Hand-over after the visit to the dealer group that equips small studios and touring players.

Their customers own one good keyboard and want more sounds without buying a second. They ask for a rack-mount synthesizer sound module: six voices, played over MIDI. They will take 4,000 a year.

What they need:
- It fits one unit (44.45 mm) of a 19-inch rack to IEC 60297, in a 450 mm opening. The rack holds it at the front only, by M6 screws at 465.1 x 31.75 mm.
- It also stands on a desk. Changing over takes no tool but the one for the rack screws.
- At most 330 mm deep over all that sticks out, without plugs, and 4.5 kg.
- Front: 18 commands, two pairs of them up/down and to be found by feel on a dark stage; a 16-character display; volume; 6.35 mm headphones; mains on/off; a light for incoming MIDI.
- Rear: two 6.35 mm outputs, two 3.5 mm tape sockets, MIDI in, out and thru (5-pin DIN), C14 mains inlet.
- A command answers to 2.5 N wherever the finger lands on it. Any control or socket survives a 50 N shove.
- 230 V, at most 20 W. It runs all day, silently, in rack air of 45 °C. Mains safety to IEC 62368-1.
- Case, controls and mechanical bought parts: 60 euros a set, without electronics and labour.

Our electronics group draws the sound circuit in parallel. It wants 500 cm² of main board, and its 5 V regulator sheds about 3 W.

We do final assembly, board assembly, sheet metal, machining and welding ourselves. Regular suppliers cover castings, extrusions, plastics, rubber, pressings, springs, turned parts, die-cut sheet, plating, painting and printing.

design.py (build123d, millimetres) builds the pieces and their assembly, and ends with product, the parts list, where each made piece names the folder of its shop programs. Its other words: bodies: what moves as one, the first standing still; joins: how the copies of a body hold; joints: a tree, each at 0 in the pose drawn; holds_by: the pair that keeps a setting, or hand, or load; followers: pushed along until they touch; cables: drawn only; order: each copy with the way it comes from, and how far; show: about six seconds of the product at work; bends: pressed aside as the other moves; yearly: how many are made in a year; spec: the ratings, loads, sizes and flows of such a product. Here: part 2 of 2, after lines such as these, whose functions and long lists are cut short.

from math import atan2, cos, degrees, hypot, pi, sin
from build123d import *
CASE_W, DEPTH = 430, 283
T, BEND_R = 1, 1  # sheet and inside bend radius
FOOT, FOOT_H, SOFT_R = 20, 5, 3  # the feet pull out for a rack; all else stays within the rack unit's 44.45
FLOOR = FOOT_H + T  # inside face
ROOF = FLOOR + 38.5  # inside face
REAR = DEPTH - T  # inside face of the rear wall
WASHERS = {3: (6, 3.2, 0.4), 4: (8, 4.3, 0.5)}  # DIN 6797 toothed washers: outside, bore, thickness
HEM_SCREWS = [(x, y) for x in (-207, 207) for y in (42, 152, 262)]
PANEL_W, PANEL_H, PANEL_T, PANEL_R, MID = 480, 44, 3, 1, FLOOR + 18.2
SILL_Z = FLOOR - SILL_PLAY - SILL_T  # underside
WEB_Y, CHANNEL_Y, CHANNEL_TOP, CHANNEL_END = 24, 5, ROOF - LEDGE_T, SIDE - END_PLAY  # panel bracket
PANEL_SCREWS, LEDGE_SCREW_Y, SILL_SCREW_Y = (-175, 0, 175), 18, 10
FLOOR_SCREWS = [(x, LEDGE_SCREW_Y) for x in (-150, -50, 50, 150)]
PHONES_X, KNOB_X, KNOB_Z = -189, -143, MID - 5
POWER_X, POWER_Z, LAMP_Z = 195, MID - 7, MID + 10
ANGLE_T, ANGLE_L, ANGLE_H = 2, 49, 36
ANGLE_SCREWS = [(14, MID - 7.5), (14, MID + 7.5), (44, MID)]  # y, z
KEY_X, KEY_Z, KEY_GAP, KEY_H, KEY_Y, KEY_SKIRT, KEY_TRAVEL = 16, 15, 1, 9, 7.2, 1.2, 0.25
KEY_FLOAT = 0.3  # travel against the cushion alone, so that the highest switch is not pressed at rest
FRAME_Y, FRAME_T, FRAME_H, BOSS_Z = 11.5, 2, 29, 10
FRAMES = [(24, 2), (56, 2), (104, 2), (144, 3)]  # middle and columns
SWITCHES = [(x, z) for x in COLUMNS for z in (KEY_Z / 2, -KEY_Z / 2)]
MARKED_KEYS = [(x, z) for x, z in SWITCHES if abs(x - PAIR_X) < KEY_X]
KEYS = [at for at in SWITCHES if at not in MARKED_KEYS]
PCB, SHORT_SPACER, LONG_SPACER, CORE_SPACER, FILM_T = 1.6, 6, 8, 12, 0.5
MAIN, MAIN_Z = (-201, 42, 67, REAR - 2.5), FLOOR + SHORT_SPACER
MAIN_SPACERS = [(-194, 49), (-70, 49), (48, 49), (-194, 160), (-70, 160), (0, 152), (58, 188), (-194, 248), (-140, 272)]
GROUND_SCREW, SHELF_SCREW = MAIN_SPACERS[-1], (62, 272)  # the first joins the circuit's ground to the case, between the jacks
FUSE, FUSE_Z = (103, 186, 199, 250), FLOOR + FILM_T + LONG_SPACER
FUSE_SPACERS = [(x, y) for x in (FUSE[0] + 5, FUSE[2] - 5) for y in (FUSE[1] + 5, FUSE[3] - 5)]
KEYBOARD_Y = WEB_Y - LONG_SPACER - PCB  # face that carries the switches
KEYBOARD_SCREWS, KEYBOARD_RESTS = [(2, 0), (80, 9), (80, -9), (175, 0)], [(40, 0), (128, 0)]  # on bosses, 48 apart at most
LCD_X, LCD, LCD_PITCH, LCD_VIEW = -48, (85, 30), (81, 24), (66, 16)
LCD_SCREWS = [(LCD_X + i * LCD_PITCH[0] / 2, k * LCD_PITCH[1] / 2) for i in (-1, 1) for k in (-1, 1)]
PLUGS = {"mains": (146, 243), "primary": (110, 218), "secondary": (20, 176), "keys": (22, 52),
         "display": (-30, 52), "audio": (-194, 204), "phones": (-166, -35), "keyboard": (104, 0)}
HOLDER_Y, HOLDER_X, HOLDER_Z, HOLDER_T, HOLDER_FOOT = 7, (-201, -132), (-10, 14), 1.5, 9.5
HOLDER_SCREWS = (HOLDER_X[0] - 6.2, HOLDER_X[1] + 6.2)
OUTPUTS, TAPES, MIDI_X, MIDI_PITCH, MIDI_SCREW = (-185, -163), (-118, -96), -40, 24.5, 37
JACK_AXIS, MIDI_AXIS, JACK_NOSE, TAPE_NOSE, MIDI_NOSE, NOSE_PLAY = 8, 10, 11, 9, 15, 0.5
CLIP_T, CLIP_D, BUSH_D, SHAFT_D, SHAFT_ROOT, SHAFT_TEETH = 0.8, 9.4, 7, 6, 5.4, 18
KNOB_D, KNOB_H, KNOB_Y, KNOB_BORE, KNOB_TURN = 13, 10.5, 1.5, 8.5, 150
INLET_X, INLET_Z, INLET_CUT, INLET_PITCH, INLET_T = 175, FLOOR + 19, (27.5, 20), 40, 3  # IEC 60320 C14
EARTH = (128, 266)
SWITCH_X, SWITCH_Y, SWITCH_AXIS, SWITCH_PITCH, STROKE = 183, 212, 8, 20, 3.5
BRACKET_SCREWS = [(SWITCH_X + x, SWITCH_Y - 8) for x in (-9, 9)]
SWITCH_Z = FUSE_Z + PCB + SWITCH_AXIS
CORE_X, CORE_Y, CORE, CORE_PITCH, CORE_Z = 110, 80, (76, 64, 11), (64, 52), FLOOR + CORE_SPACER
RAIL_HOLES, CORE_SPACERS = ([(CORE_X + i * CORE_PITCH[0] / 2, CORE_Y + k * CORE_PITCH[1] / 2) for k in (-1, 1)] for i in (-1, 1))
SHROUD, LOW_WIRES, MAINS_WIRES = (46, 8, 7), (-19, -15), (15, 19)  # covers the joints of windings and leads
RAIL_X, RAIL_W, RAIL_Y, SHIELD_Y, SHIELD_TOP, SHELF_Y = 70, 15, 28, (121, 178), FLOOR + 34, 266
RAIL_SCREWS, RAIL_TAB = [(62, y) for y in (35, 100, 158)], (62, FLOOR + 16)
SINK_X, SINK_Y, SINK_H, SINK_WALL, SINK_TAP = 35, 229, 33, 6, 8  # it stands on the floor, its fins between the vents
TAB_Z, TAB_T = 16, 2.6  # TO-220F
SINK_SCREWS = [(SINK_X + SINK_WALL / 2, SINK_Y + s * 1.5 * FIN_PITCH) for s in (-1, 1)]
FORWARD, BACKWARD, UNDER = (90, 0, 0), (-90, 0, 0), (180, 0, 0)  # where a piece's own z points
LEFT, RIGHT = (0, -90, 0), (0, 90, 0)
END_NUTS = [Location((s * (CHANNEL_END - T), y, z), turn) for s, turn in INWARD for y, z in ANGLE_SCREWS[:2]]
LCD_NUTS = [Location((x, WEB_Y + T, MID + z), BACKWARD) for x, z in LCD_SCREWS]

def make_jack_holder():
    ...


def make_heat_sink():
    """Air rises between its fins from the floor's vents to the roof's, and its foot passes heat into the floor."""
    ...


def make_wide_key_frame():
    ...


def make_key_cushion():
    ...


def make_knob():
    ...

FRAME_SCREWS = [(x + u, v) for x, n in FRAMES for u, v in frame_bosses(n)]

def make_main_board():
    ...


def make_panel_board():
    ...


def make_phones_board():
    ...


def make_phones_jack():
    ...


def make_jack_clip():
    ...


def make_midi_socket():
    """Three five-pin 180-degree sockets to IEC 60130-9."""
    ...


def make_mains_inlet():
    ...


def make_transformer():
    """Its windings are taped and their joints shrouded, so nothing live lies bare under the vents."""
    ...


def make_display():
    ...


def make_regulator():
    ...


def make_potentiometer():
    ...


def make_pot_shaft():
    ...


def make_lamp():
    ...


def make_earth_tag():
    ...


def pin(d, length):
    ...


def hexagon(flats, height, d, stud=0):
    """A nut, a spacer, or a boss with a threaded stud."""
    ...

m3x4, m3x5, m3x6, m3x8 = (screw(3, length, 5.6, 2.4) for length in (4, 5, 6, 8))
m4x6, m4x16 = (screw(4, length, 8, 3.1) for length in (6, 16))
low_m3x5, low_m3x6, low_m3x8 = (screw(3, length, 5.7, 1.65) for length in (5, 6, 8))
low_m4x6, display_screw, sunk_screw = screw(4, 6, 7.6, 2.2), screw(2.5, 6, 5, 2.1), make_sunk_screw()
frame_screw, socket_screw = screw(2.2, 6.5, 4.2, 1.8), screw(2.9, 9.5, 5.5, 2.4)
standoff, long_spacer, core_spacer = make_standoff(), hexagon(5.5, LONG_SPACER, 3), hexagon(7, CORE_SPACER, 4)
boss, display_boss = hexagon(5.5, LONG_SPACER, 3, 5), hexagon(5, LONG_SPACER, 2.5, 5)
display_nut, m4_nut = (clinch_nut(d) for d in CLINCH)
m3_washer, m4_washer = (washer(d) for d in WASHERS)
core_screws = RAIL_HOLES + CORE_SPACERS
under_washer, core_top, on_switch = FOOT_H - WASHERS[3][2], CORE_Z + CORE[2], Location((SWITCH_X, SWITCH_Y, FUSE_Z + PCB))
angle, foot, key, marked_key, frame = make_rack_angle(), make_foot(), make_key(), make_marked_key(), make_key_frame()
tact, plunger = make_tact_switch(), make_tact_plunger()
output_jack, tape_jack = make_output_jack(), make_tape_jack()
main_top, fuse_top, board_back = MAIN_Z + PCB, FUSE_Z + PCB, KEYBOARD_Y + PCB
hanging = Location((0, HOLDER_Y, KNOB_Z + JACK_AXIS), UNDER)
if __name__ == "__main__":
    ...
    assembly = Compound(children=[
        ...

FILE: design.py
        Location((INLET_X, DEPTH, INLET_Z), BACKWARD) * make_mains_inlet(),  # Mains inlet-1
        Location((CORE_X, CORE_Y, CORE_Z)) * make_transformer(),  # Transformer-1
        Location((*EARTH, FOOT_H)) * pin(4, 10),  # Earth stud-1
        Location((*EARTH, FLOOR)) * make_earth_tag(),  # Earth tag-1

        Location((*EARTH, FLOOR + 0.8)) * m4_washer,  # Earth washer-1
        Location((*EARTH, FLOOR + 0.8 + WASHERS[4][2])) * hexagon(7, 3.2, 4),  # Earth nut-1
        Location((0, 0, MAIN_Z)) * make_main_board(),  # Main board-1
        Location((SINK_X, SINK_Y, FLOOR)) * make_heat_sink(),  # Heat sink-1
        Location((SINK_X, SINK_Y, main_top)) * make_regulator(),  # Logic regulator-1
        *[Location((x, REAR, main_top)) * output_jack for x in OUTPUTS],  # Output jack
        *[Location((x, REAR, main_top)) * tape_jack for x in TAPES],  # Tape jack
        Location((MIDI_X, REAR, main_top)) * make_midi_socket(),  # MIDI socket-1
        Location((0, 0, KNOB_Z)) * make_jack_holder(),  # Jack holder-1
        hanging * Location((0, 0, -PCB)) * make_phones_board(),  # Phones board-1
        hanging * Location((PHONES_X, 0, 0)) * make_phones_jack(),  # Phones jack-1
        hanging * Location((KNOB_X, 0, 0)) * make_potentiometer(),  # Potentiometer-1
        Location((PHONES_X, HOLDER_Y - HOLDER_T, KNOB_Z), FORWARD) * make_jack_clip(),  # Jack clip-1
        Location((KNOB_X, HOLDER_Y - HOLDER_T, KNOB_Z), FORWARD) * hexagon(10, 2, BUSH_D),  # Pot nut-1
        Location((KNOB_X, KNOB_Y, KNOB_Z), FORWARD) * make_pot_shaft(),  # Pot shaft-1
        Location((KNOB_X, KNOB_Y, KNOB_Z), FORWARD) * make_knob(),  # Knob-1
        Location((LCD_X, board_back, MID), FORWARD) * make_display(),  # Display-1
        Location((0, board_back, MID), FORWARD) * make_panel_board(),  # Panel board-1
        Location((POWER_X, KEYBOARD_Y, LAMP_Z), FORWARD) * make_lamp(),  # Lamp-1
        *[Location((x, KEYBOARD_Y, MID + z), FORWARD) * tact for x, z in SWITCHES],  # Tact switch
        *[Location((x, KEYBOARD_Y, MID + z), FORWARD) * plunger for x, z in SWITCHES],  # Tact plunger
        *[Location((x, FRAME_Y, MID), FORWARD) * frame for x, _ in FRAMES[:3]],  # Key frame
        Location((FRAMES[3][0], FRAME_Y, MID), FORWARD) * make_wide_key_frame(),  # Wide key frame-1
        Location((0, FRAME_Y - FRAME_T, MID), FORWARD) * make_key_cushion(),  # Key cushion-1
        *[Location((x, KEY_Y, MID + z), FORWARD) * key for x, z in KEYS],  # Key
        *[Location((x, KEY_Y, MID + z), FORWARD) * marked_key for x, z in MARKED_KEYS],  # Marked key
        *[seat * m4_nut for seat in END_NUTS],  # End nut
        *[seat * display_nut for seat in LCD_NUTS],  # Display nut
        *[Location((x, y, FOOT_H)) * standoff for x, y in MAIN_SPACERS],  # Standoff
        *[Location((x, y, FLOOR + FILM_T)) * long_spacer for x, y in FUSE_SPACERS],  # Long spacer
        *[Location((x, y, FLOOR)) * core_spacer for x, y in CORE_SPACERS],  # Core spacer
        *[Location((x, WEB_Y, MID + z), FORWARD) * boss for x, z in KEYBOARD_SCREWS + KEYBOARD_RESTS],  # Boss
        *[Location((x, WEB_Y, MID + z), FORWARD) * display_boss for x, z in LCD_SCREWS],  # Display boss
        *[Location((x, y, under_washer)) * m3_washer for x, y in FUSE_SPACERS + FLOOR_SCREWS + HEM_SCREWS],  # Toothed washer

        *[Location((x, y, under_washer)) * m3_washer for x, y in SINK_SCREWS],  # Sink washer
        *[Location((x, y, under_washer)) * m3_washer for x, y in RAIL_SCREWS],  # Rail washer
        Location((RAIL_TAB[0], DEPTH, RAIL_TAB[1]), BACKWARD) * m3_washer,  # Rail washer-4
        *[Location((x, y, core_top)) * m4_washer for x, y in core_screws],  # Core washer
        *[Location((x, y, FOOT_H), UNDER) * m4_washer for x, y in CORE_SPACERS],  # Core spacer washer
        *[Location((x, y, under_washer), UNDER) * low_m3x5 for x, y in FUSE_SPACERS],  # Spacer screw
        *[Location((x, y, FOOT_H - WASHERS[4][2]), UNDER) * low_m4x6 for x, y in CORE_SPACERS],  # Core spacer screw
        *[Location((x, y, under_washer), UNDER) * low_m3x5 for x, y in RAIL_SCREWS],  # Rail screw
        Location((RAIL_TAB[0], DEPTH + WASHERS[3][2], RAIL_TAB[1]), BACKWARD) * low_m3x5,  # Rail screw-4
        *[Location((x, y, core_top + WASHERS[4][2])) * m4x16 for x, y in core_screws],  # Transformer screw
        *[Location((INLET_X + s * INLET_PITCH / 2, DEPTH + INLET_T, INLET_Z), BACKWARD) * m3x6 for s in (-1, 1)],  # Inlet screw
        *[Location((x, y, fuse_top)) * m3x6 for x, y in FUSE_SPACERS],  # Fuse board screw
        *[Location((x, y, FUSE_Z), UNDER) * m3x5 for x, y in BRACKET_SCREWS],  # Bracket screw
        *[Location((SWITCH_X + s * SWITCH_PITCH / 2, SWITCH_Y - T, SWITCH_Z), FORWARD) * m3x4 for s in (-1, 1)],  # Switch screw
        *[Location((x, y, main_top)) * m3x6 for x, y in [*MAIN_SPACERS, SHELF_SCREW]],  # Main board screw
        *[Location((x, y, under_washer), UNDER) * low_m3x8 for x, y in SINK_SCREWS],  # Sink screw

        Location((SINK_X - TAB_T, SINK_Y, main_top + TAB_Z), LEFT) * m3x8,  # Regulator screw-1
        *[Location((MIDI_X + s * MIDI_SCREW, DEPTH, main_top + MIDI_AXIS), BACKWARD) * socket_screw for s in (-1, 1)],  # Socket screw
        *[Location((x, board_back, MID + z), BACKWARD) * frame_screw for x, z in FRAME_SCREWS],  # Frame screw
        *[Location((x, KEYBOARD_Y, MID + z), FORWARD) * m3x6 for x, z in KEYBOARD_SCREWS],  # Boss screw
        *[Location((x, KEYBOARD_Y, MID + z), FORWARD) * display_screw for x, z in LCD_SCREWS],  # Display screw
        *[Location((x, WEB_Y - HOLDER_T, KNOB_Z), FORWARD) * m3x5 for x in HOLDER_SCREWS],  # Holder screw
        *[Location((x, y, under_washer), UNDER) * low_m3x5 for x, y in FLOOR_SCREWS],  # Floor screw
        *[Location((x, SILL_SCREW_Y, SILL_Z), UNDER) * low_m3x6 for x in PANEL_SCREWS],  # Panel screw
        *[Location((x, LEDGE_SCREW_Y, ROOF)) * sunk_screw for x in PANEL_SCREWS],  # Sunk screw
        *[Location((x, y, under_washer), UNDER) * low_m3x5 for x, y in HEM_SCREWS],  # Cover screw
        *[Location((s * (CASE_W / 2 + ANGLE_T), y, z), (0, s * 90, 0)) * m4x6 for s in (-1, 1) for y, z in ANGLE_SCREWS],  # Angle screw
    ])


def made(name, material, finish):
    return {name: {"folder": name.lower().replace(" ", "_"), "material": material, "finish": finish}}


def bought(what, *names, **words):
    return {name: {"bought": what, **words} for name in names}


def thread(d, pitch, start, end, male=False):
    return {"male": male, "d": d, "pitch": pitch, "from": start, "to": end}


def spacer(name, d, pitch, length):
    return bought(f"hexagon spacer M{d} x {length}", name, material="brass", finish="nickel",
                  threads=[thread(d, pitch, (0, 0, 0), (0, 0, length))])


def boss_spacer(name, d, pitch):
    return bought(f"male-female hexagon spacer M{d} x {LONG_SPACER}", name, material="brass", finish="nickel",
                  threads=[thread(d, pitch, (0, 0, 2), (0, 0, LONG_SPACER)), thread(d, pitch, (0, 0, 0), (0, 0, -5), True)])


def copies(name, last, first=1):
    return [f"{name}-{i}" for i in range(first, last + 1)]


def put(names, way=None, travel=20):
    return {"put": names.split(", ") if isinstance(names, str) else names, **({"from": way, "travel": travel} if way else {})}


def frame_of(x):
    return min(zip(FRAMES, KEY_FRAMES), key=lambda frame: abs(frame[0][0] - x))[1]


def wire(d, colour, *points):
    return {"d": d, "finish": colour + " plastic", "through": [["case", at, way] for at, way in points]}


ABOVE, BELOW, FRONT, BEHIND, WEST, EAST = (0, 0, 1), (0, 0, -1), (0, -1, 0), (0, 1, 0), (-1, 0, 0), (1, 0, 0)
PAINT, BLACK, KEY_GREY, ZINC = "#141414 paint", "#141414 plastic", "#1e1e20 plastic", "zinc steel"
KEY_FRAMES = [*copies("Key frame", 3), "Wide key frame-1"]
KEY_NAMES = dict(zip(KEYS + MARKED_KEYS, copies("Key", len(KEYS)) + copies("Marked key", len(MARKED_KEYS))))
PRESSED_BY = {n: KEY_NAMES[at] for n, at in enumerate(SWITCHES, 1)}
MAIN_TOP, FUSE_TOP = MAIN_Z + PCB, FUSE_Z + PCB
SHROUD_Y, SHROUD_Z = CORE_Y + (CORE[1] + SHROUD[1]) / 2, CORE_Z + CORE[2] + SHROUD[2] / 2
INLET_TAB, MAINS_PITCH, LOW_PITCH = DEPTH - 24, 7.92, 3.96  # where the wires end
CLINCHED = [("Standoff", MAIN_SPACERS, "Bottom cover"), ("End nut", END_NUTS, "Panel bracket"), ("Display nut", LCD_NUTS, "Panel bracket")]

product = {
    "name": "Rack-mount synthesizer sound module",
    "yearly": 4000,
    "pieces": {
        **made("Front panel", "aluminium 6063-T6", PAINT),
        **made("Top cover", "steel DC01", PAINT),
        **made("Bottom cover", "steel DC01", PAINT),
        **made("Rack angle", "steel DC01", PAINT),
        **made("Panel bracket", "galvanised steel DX51D", ZINC),
        **made("Centre bracket", "galvanised steel DX51D", ZINC),
        **made("Jack holder", "galvanised steel DX51D", ZINC),
        **made("Switch bracket", "galvanised steel DX51D", ZINC),
        **made("Heat sink", "aluminium 6063-T6", "black anodised aluminium"),
        **made("Foot", "rubber", "black rubber"),
        **made("Insulating sheet", "PC V0", "light grey plastic"),
        **made("Key", "acetal (POM)", KEY_GREY),
        **made("Marked key", "acetal (POM)", KEY_GREY),
        **made("Key frame", "ABS", BLACK),
        **made("Wide key frame", "ABS", BLACK),
        **made("Key cushion", "foam", "black foam"),
        **made("Display cover", "acrylic", "#182018 clear"),
        **made("Display mask", "PC", BLACK),
        **made("Lamp guide", "acrylic", "green clear"),
        **made("Knob", "ABS", KEY_GREY),
        **made("Power surround", "ABS", BLACK),
        **made("Power button", "ABS", KEY_GREY),
        **made("Push rod", "ABS V0", BLACK),
        **made("Sleeve", "acetal (POM)", "white plastic"),
        **made("Main board", "FR4", "green plastic"),
        **made("Panel board", "FR4", "green plastic"),
        **made("Fuse board", "FR4", "green plastic"),
        **made("Phones board", "FR4", "green plastic"),
        # A bought unit names its main material only: its contacts and windings are metal, the switch's plate is tapped steel
        **bought("safety isolating transformer 230 V to 12 V, 16 VA, with thermal fuse and insulated leads", "Transformer",
                 material="steel", finish="steel", grams=520),
        **bought("mains inlet IEC 60320 C14, 250 V 10 A", "Mains inlet", material="PA6", finish=BLACK, grams=12),
        **bought("character LCD module 85 x 30, 16 columns, with LED backlight, 5 V", "Display", material="glass", finish="#56662e plastic", grams=30),
        **bought("latching push switch 250 V 3 A", "Power switch", material="PA6", finish=BLACK, grams=9,
                 threads=[thread(3, 0.5, (s * SWITCH_PITCH / 2, 0, SWITCH_AXIS), (s * SWITCH_PITCH / 2, 3, SWITCH_AXIS)) for s in (-1, 1)]),
        **bought("latching push switch 250 V 3 A", "Power plunger", material="PA6", finish="white plastic"),
        **bought("dual potentiometer 10k log, 6 mm slit knurled shaft", "Potentiometer", material="zinc", finish="zinc", grams=6,
                 threads=[thread(BUSH_D, 0.75, (0, 0, JACK_AXIS), (0, 5, JACK_AXIS), True)]),
        **bought("dual potentiometer 10k log, 6 mm slit knurled shaft", "Pot shaft", material="aluminium", finish="aluminium"),
        **bought("panel nut M7 x 0.75", "Pot nut", material="steel", finish=ZINC, threads=[thread(BUSH_D, 0.75, (0, 0, 0), (0, 0, 2))]),
        **bought("tactile switch 6 x 6 x 7, 1.0 N", "Tact switch", "Tact plunger", material="PA6", finish=BLACK),
        **bought("stereo jack socket 6.35 mm", "Phones jack", material="PA6", finish=BLACK, grams=7),
        **bought("switched jack socket 6.35 mm, board mount with pegs", "Output jack", material="PA6", finish=BLACK, grams=7),
        **bought("jack socket 3.5 mm, board mount with pegs", "Tape jack", material="PA6", finish=BLACK, grams=3),
        **bought("retaining clip for jack socket", "Jack clip", material="spring steel", finish="blackened steel", flexible=True),
        **bought("triple DIN socket, 5 pins", "MIDI socket", material="PA6", finish=BLACK, grams=20),
        **bought("regulator 7805 TO-220F", "Logic regulator", material="epoxy", finish=BLACK, grams=2),
        **bought("LED 3", "Lamp", finish="green clear"),
        **bought("toothed ring terminal M4", "Earth tag", material="brass", finish="tin"),
        **bought("STUD M4x10", "Earth stud"),
        **bought("ISO4032 M4", "Earth nut"),
        **bought("STANDOFF M3x7", "Standoff"),
        **bought("CLINCH M2.5", "Display nut"),
        **bought("CLINCH M4", "End nut"),
        # The teeth lock the screws and bite through the paint to earth covers, brackets, sink and core; they are drawn as plain rings
        **bought("toothed lock washer DIN 6797 M3", "Toothed washer", "Sink washer", "Rail washer", material="steel", finish=ZINC),
        **bought("toothed lock washer DIN 6797 M4", "Core washer", "Core spacer washer", "Earth washer", material="steel", finish=ZINC),
        **spacer("Long spacer", 3, 0.5, LONG_SPACER),
        **spacer("Core spacer", 4, 0.7, CORE_SPACER),
        **boss_spacer("Boss", 3, 0.5),
        **boss_spacer("Display boss", 2.5, 0.45),
        **bought("ISO7045 M2.5x6", "Display screw"),
        **bought("ISO7045 M3x4", "Switch screw"),
        **bought("ISO7045 M3x5", "Bracket screw", "Holder screw"),
        **bought("ISO7045 M3x6", "Fuse board screw", "Main board screw", "Boss screw"),
        **bought("ISO7045 M3x6", "Inlet screw", finish="blackened steel"),
        **bought("ISO7045 M3x8", "Regulator screw"),
        # Low heads under the case stay above the panel's lower edge; those that carry earth are bright
        **bought("ISO7380 M3x5", "Spacer screw", "Floor screw", "Cover screw", "Rail screw", finish=ZINC),
        **bought("ISO7380 M3x6", "Panel screw", finish="blackened steel"),
        **bought("ISO7380 M3x8", "Sink screw", finish=ZINC),
        **bought("ISO7380 M4x6", "Core spacer screw", finish=ZINC),
        **bought("ISO7045 M4x6", "Angle screw", finish="blackened steel"),
        **bought("ISO7045 M4x16", "Transformer screw"),
        **bought("ISO10642 M3x6", "Sunk screw"),
        **bought("TAPPING 2.2x6.5", "Frame screw"),
        **bought("TAPPING 2.9x9.5", "Socket screw", finish="blackened steel"),
    },
    "bodies": {
        "case": ["Bottom cover-1"],
        "power": ["Power plunger-1", "Sleeve-1", "Push rod-1", "Power button-1"],
        "volume": ["Pot shaft-1", "Knob-1"],
        **{f"key {k}": [name] for k, name in enumerate(KEY_NAMES.values(), 1)},
        **{f"plunger {n}": [f"Tact plunger-{n}"] for n in PRESSED_BY},
    },
    "joins": [
        *[[name, "Bottom cover-1", "snap"] for name in copies("Foot", 4)],
        *[["Key cushion-1", name, "glue"] for name in KEY_FRAMES],  # self-adhesive, like the mask
        # Acrylic adhesive tape; on the surround, which the panel bracket catches, it only stops rattle
        *[[name, "Front panel-1", "glue"] for name in ("Display cover-1", "Power surround-1")],
        *[[name, "Main board-1", "solder"] for name in ["MIDI socket-1", "Logic regulator-1", *copies("Output jack", 2), *copies("Tape jack", 2)]],
        *[[name, "Panel board-1", "solder"] for name in ["Lamp-1", *copies("Tact switch", 18)]],
        *[[name, "Phones board-1", "solder"] for name in ("Phones jack-1", "Potentiometer-1")],
        ["Power switch-1", "Fuse board-1", "solder"],
        ["Display mask-1", "Display cover-1", "glue"],
        ["Jack clip-1", "Phones jack-1", "clamp"],  # it springs into the groove in the jack's nose
        # Stud, nuts and standoffs clinch: the sheet flows into a groove in their shanks, which are drawn plain
        ["Earth stud-1", "Bottom cover-1", "press"],
        *[[name, f"{sheet}-1", "press"] for nut, seats, sheet in CLINCHED for name in copies(nut, len(seats))],
        ["Knob-1", "Pot shaft-1", "press"],
        ["Sleeve-1", "Power plunger-1", "press"],
        ["Push rod-1", "Sleeve-1", "press"],
        ["Power button-1", "Push rod-1", "press"],
        # The barbs only keep a key in its frame: it is not fixed, and slides between them and its switch
        *[[name, frame_of(x), "snap"] for (x, _), name in KEY_NAMES.items()],
    ],
    "joints": [
        # The switch latches a little short of this stroke, and its own spring returns the rod at the next push
        {"name": "power", "type": "slide", "on": "case", "moves": "power", "at": (SWITCH_X, SWITCH_Y, SWITCH_Z), "axis": BEHIND,
         "range": [0, STROKE], "holds_by": ["Power switch-1", "Power plunger-1"]},
        {"name": "volume", "type": "hinge", "on": "case", "moves": "volume", "at": (KNOB_X, HOLDER_Y, KNOB_Z), "axis": BEHIND,
         "range": [-KNOB_TURN, KNOB_TURN], "holds_by": ["Potentiometer-1", "Pot shaft-1"]},
        # A key goes on until its switch bottoms, which with play and scatter may be a few tenths past these ranges
        *[{"name": f"key {k}", "type": "slide", "on": "case", "moves": f"key {k}", "at": (x, KEYBOARD_Y, MID + z), "axis": BEHIND,
           "range": [0, KEY_FLOAT + KEY_TRAVEL]} for k, (x, z) in enumerate(KEY_NAMES, 1)],
        *[{"name": f"plunger {n}", "type": "slide", "on": "case", "moves": f"plunger {n}", "axis": BEHIND, "range": [0, KEY_TRAVEL],
           "at": (x, KEYBOARD_Y, MID + z)} for n, (x, z) in enumerate(SWITCHES, 1)],
    ],
    # The dome inside each switch returns its plunger, and the cushion takes the key the rest of the way
    "followers": [{"joint": f"plunger {n}", "between": [f"Tact plunger-{n}", name], "toward": -1} for n, name in PRESSED_BY.items()],
    "bends": [["Key cushion-1", name] for name in KEY_NAMES.values()],
    "cables": [
        *[wire(2, colour, ((INLET_X + s * 7, INLET_TAB, INLET_Z - 2), FRONT),
               ((PLUGS["mains"][0] + s * MAINS_PITCH / 2, PLUGS["mains"][1], FUSE_TOP + 14 + 2 * s), BELOW),
               ((PLUGS["mains"][0] + s * MAINS_PITCH / 2, PLUGS["mains"][1], FUSE_TOP), BELOW)) for s, colour in ((1, "brown"), (-1, "blue"))],
        wire(2.4, "#9ab52a", ((INLET_X, INLET_TAB, INLET_Z + 2), FRONT), ((INLET_X - 12, INLET_TAB - 3, INLET_Z + 12), WEST),
             ((EARTH[0] + 13, EARTH[1], FLOOR + 1.4), WEST)),
        *[wire(1.8, colour, ((PLUGS["primary"][0], PLUGS["primary"][1] + s * MAINS_PITCH / 2, FUSE_TOP), ABOVE),
               ((CORE_X + 9 + 3 * s, FUSE[1], FLOOR + 29), FRONT), ((CORE_X + x, SHROUD_Y, SHROUD_Z), FRONT))
          for s, x, colour in zip((-1, 1), MAINS_WIRES, ("red", "white"))],
        *[wire(1.5, "yellow", ((CORE_X + x, SHROUD_Y, SHROUD_Z), BEHIND), ((RAIL_X + 12 + 2 * i, SHIELD_Y[1] - 10, FLOOR + 26), BEHIND),
               ((RAIL_X, SHIELD_Y[1] + 6 + 2 * i, FLOOR + 26), WEST),
               ((PLUGS["secondary"][0] + LOW_PITCH * (0.5 - i), PLUGS["secondary"][1], MAIN_TOP), BELOW))
          for i, x in enumerate(LOW_WIRES)],
        # Harnesses of 13, 16 and 9 wires with a plug at each end; each is drawn as one round cable, and no plug is drawn
        wire(4, "grey", ((PLUGS["keyboard"][0], KEYBOARD_Y + PCB, MID), BEHIND), ((CORE_X - 22, 38, FLOOR + 24), WEST),
             ((RAIL_X - 15, 40, FLOOR + 24), WEST), ((*PLUGS["keys"], MAIN_TOP), BELOW)),
        wire(4, "grey", ((LCD_X, KEYBOARD_Y + PCB + 7, MID), BEHIND), ((LCD_X + 10, 42, FLOOR + 27), BEHIND), ((*PLUGS["display"], MAIN_TOP), BELOW)),
        wire(3.5, "grey", ((PLUGS["phones"][0], HOLDER_Y - PLUGS["phones"][1], KNOB_Z + JACK_AXIS - 2), BEHIND),
             ((PLUGS["phones"][0], 60, FLOOR + 20), BEHIND), ((PLUGS["audio"][0], 150, FLOOR + 26), BEHIND), ((*PLUGS["audio"], MAIN_TOP), BELOW)),
    ],
    "order": [
        # The boards' own parts, but for the regulator, are soldered first, and wires and harnesses go on before the top cover; neither has a step
        put("Bottom cover-1"),
        put(["Earth stud-1", *copies("Standoff", len(MAIN_SPACERS))], BELOW),
        put("Earth tag-1", ABOVE), put("Earth washer-1", ABOVE), put("Earth nut-1", ABOVE),
        put(copies("Foot", 4), BELOW), put("Insulating sheet-1", ABOVE, 45),
        put(copies("Long spacer", 4) + copies("Core spacer", 2), ABOVE), put(copies("Toothed washer", 4) + copies("Core spacer washer", 2), BELOW),
        put(copies("Spacer screw", 4) + copies("Core spacer screw", 2), BELOW),
        {"put": ["Centre bracket-1"], "path": [(0, -10, 0), (0, 0, 45)]},
        put(copies("Rail washer", 3), BELOW), put(copies("Rail screw", 3), BELOW), put("Rail washer-4", BEHIND), put("Rail screw-4", BEHIND),
        put("Mains inlet-1", BEHIND, 30), put(copies("Inlet screw", 2), BEHIND),
        put("Transformer-1", ABOVE, 45), put(copies("Core washer", 4), ABOVE), put(copies("Transformer screw", 4), ABOVE),
        {"group": "fuse", "steps": [
            put("Fuse board-1"), put("Power switch-1, Power plunger-1", ABOVE), put("Switch bracket-1", FRONT, 30),
            put(copies("Switch screw", 2), FRONT), put(copies("Bracket screw", 2), BELOW)]},
        put("@fuse", ABOVE, 40), put(copies("Fuse board screw", 4), ABOVE),
        put("Sleeve-1", FRONT), put("Push rod-1", FRONT),
        {"group": "main", "steps": [
            put("Main board-1"), put(["MIDI socket-1", *copies("Output jack", 2), *copies("Tape jack", 2)], ABOVE)]},
        {"put": ["@main"], "path": [(0, -12, 0), (0, 0, 45)]},
        put(copies("Socket screw", 2), BEHIND), put(copies("Main board screw", len(MAIN_SPACERS) + 1), ABOVE),
        # The sink gets thermal paste on its foot and under the regulator. Its leads slide loose into the board's plated holes,
        # and are soldered from above only when the sink is screwed down, so that no screw strains them
        {"group": "sink", "steps": [
            put("Heat sink-1"), put("Logic regulator-1", WEST), put("Regulator screw-1", WEST)]},
        put("@sink", ABOVE, 45), put(copies("Sink washer", 2), BELOW), put(copies("Sink screw", 2), BELOW),
        # The keys snap in while the frames stand in a nest, pinned by their screw holes: beside a switch, their legs have no room to bend
        {"group": "buttons", "steps": [
            put(KEY_FRAMES), put("Key cushion-1", FRONT),
            put([*KEY_NAMES.values()], FRONT)]},
        {"group": "keys", "steps": [
            put("Panel board-1"), *[put(f"Tact switch-{n}, Tact plunger-{n}", FRONT) for n in range(1, 19)], put("Lamp-1", FRONT),
            put("@buttons", FRONT), put(copies("Frame screw", 8), BEHIND)]},
        {"group": "phones", "steps": [
            put("Phones board-1"), put("Phones jack-1", BELOW), put("Potentiometer-1, Pot shaft-1", BELOW),
            put("Jack holder-1", FRONT, 35), put("Pot nut-1", FRONT), put("Jack clip-1", ABOVE)]},
        {"group": "front", "steps": [
            put("Panel bracket-1"), put(copies("Display nut", 4), BEHIND),
            *[{"put": names, "path": [off, (0, -25, 0)]} for names, off in ((copies("End nut", 2), (5, 0, 0)), (copies("End nut", 4, 3), (-5, 0, 0)))],
            put(copies("Boss", 6) + copies("Display boss", 4), FRONT, 30), put("@keys", FRONT, 30), put("Display-1", FRONT, 30),
            put(copies("Boss screw", 4) + copies("Display screw", 4), FRONT), put("@phones", FRONT, 50), put(copies("Holder screw", 2), FRONT, 30)]},
        put("@front", FRONT, 50), put(copies("Toothed washer", 8, 5), BELOW), put(copies("Floor screw", 4), BELOW), put("Power button-1", FRONT),

        {"group": "panel", "steps": [
            put("Front panel-1"), put("Display cover-1, Lamp guide-1", BEHIND, 30), put("Display mask-1, Power surround-1", BEHIND, 30)]},
        put("@panel", FRONT, 40), put(copies("Sunk screw", 3), ABOVE), put(copies("Panel screw", 3), BELOW), put("Knob-1", FRONT),
        put("Top cover-1", ABOVE, 50), put(copies("Toothed washer", 14, 9), BELOW), put(copies("Cover screw", 6), BELOW),
        put("Rack angle-1", WEST, 30), put(copies("Angle screw", 3), WEST),
        put("Rack angle-2", EAST, 30), put(copies("Angle screw", 6, 4), EAST),
    ],
    "show": [
        {"move": {"power": STROKE}, "seconds": 0.8}, {"light": True, "seconds": 0.6},
        {"move": {"key 7": KEY_FLOAT + KEY_TRAVEL}, "seconds": 0.4}, {"move": {"key 7": 0}, "seconds": 0.3},
        {"move": {"key 18": KEY_FLOAT + KEY_TRAVEL}, "seconds": 0.4}, {"move": {"key 18": 0}, "seconds": 0.3},
        {"move": {"volume": 100}, "seconds": 2.4},
    ],
    "spec": {"size": [PANEL_W, 290, MID + PANEL_H / 2], "grams": 3500, "volts": 230, "watts": 16,
             "mates": [["Front panel-1", "rack 19"]],
             "loads": [{"on": name, "newtons": 50, "way": BEHIND} for name in ("Power button-1", "Key-7", "Marked key-1", "Phones jack-1", "Knob-1")]
             + [{"on": "Output jack-1", "newtons": 50, "way": FRONT}]},
}
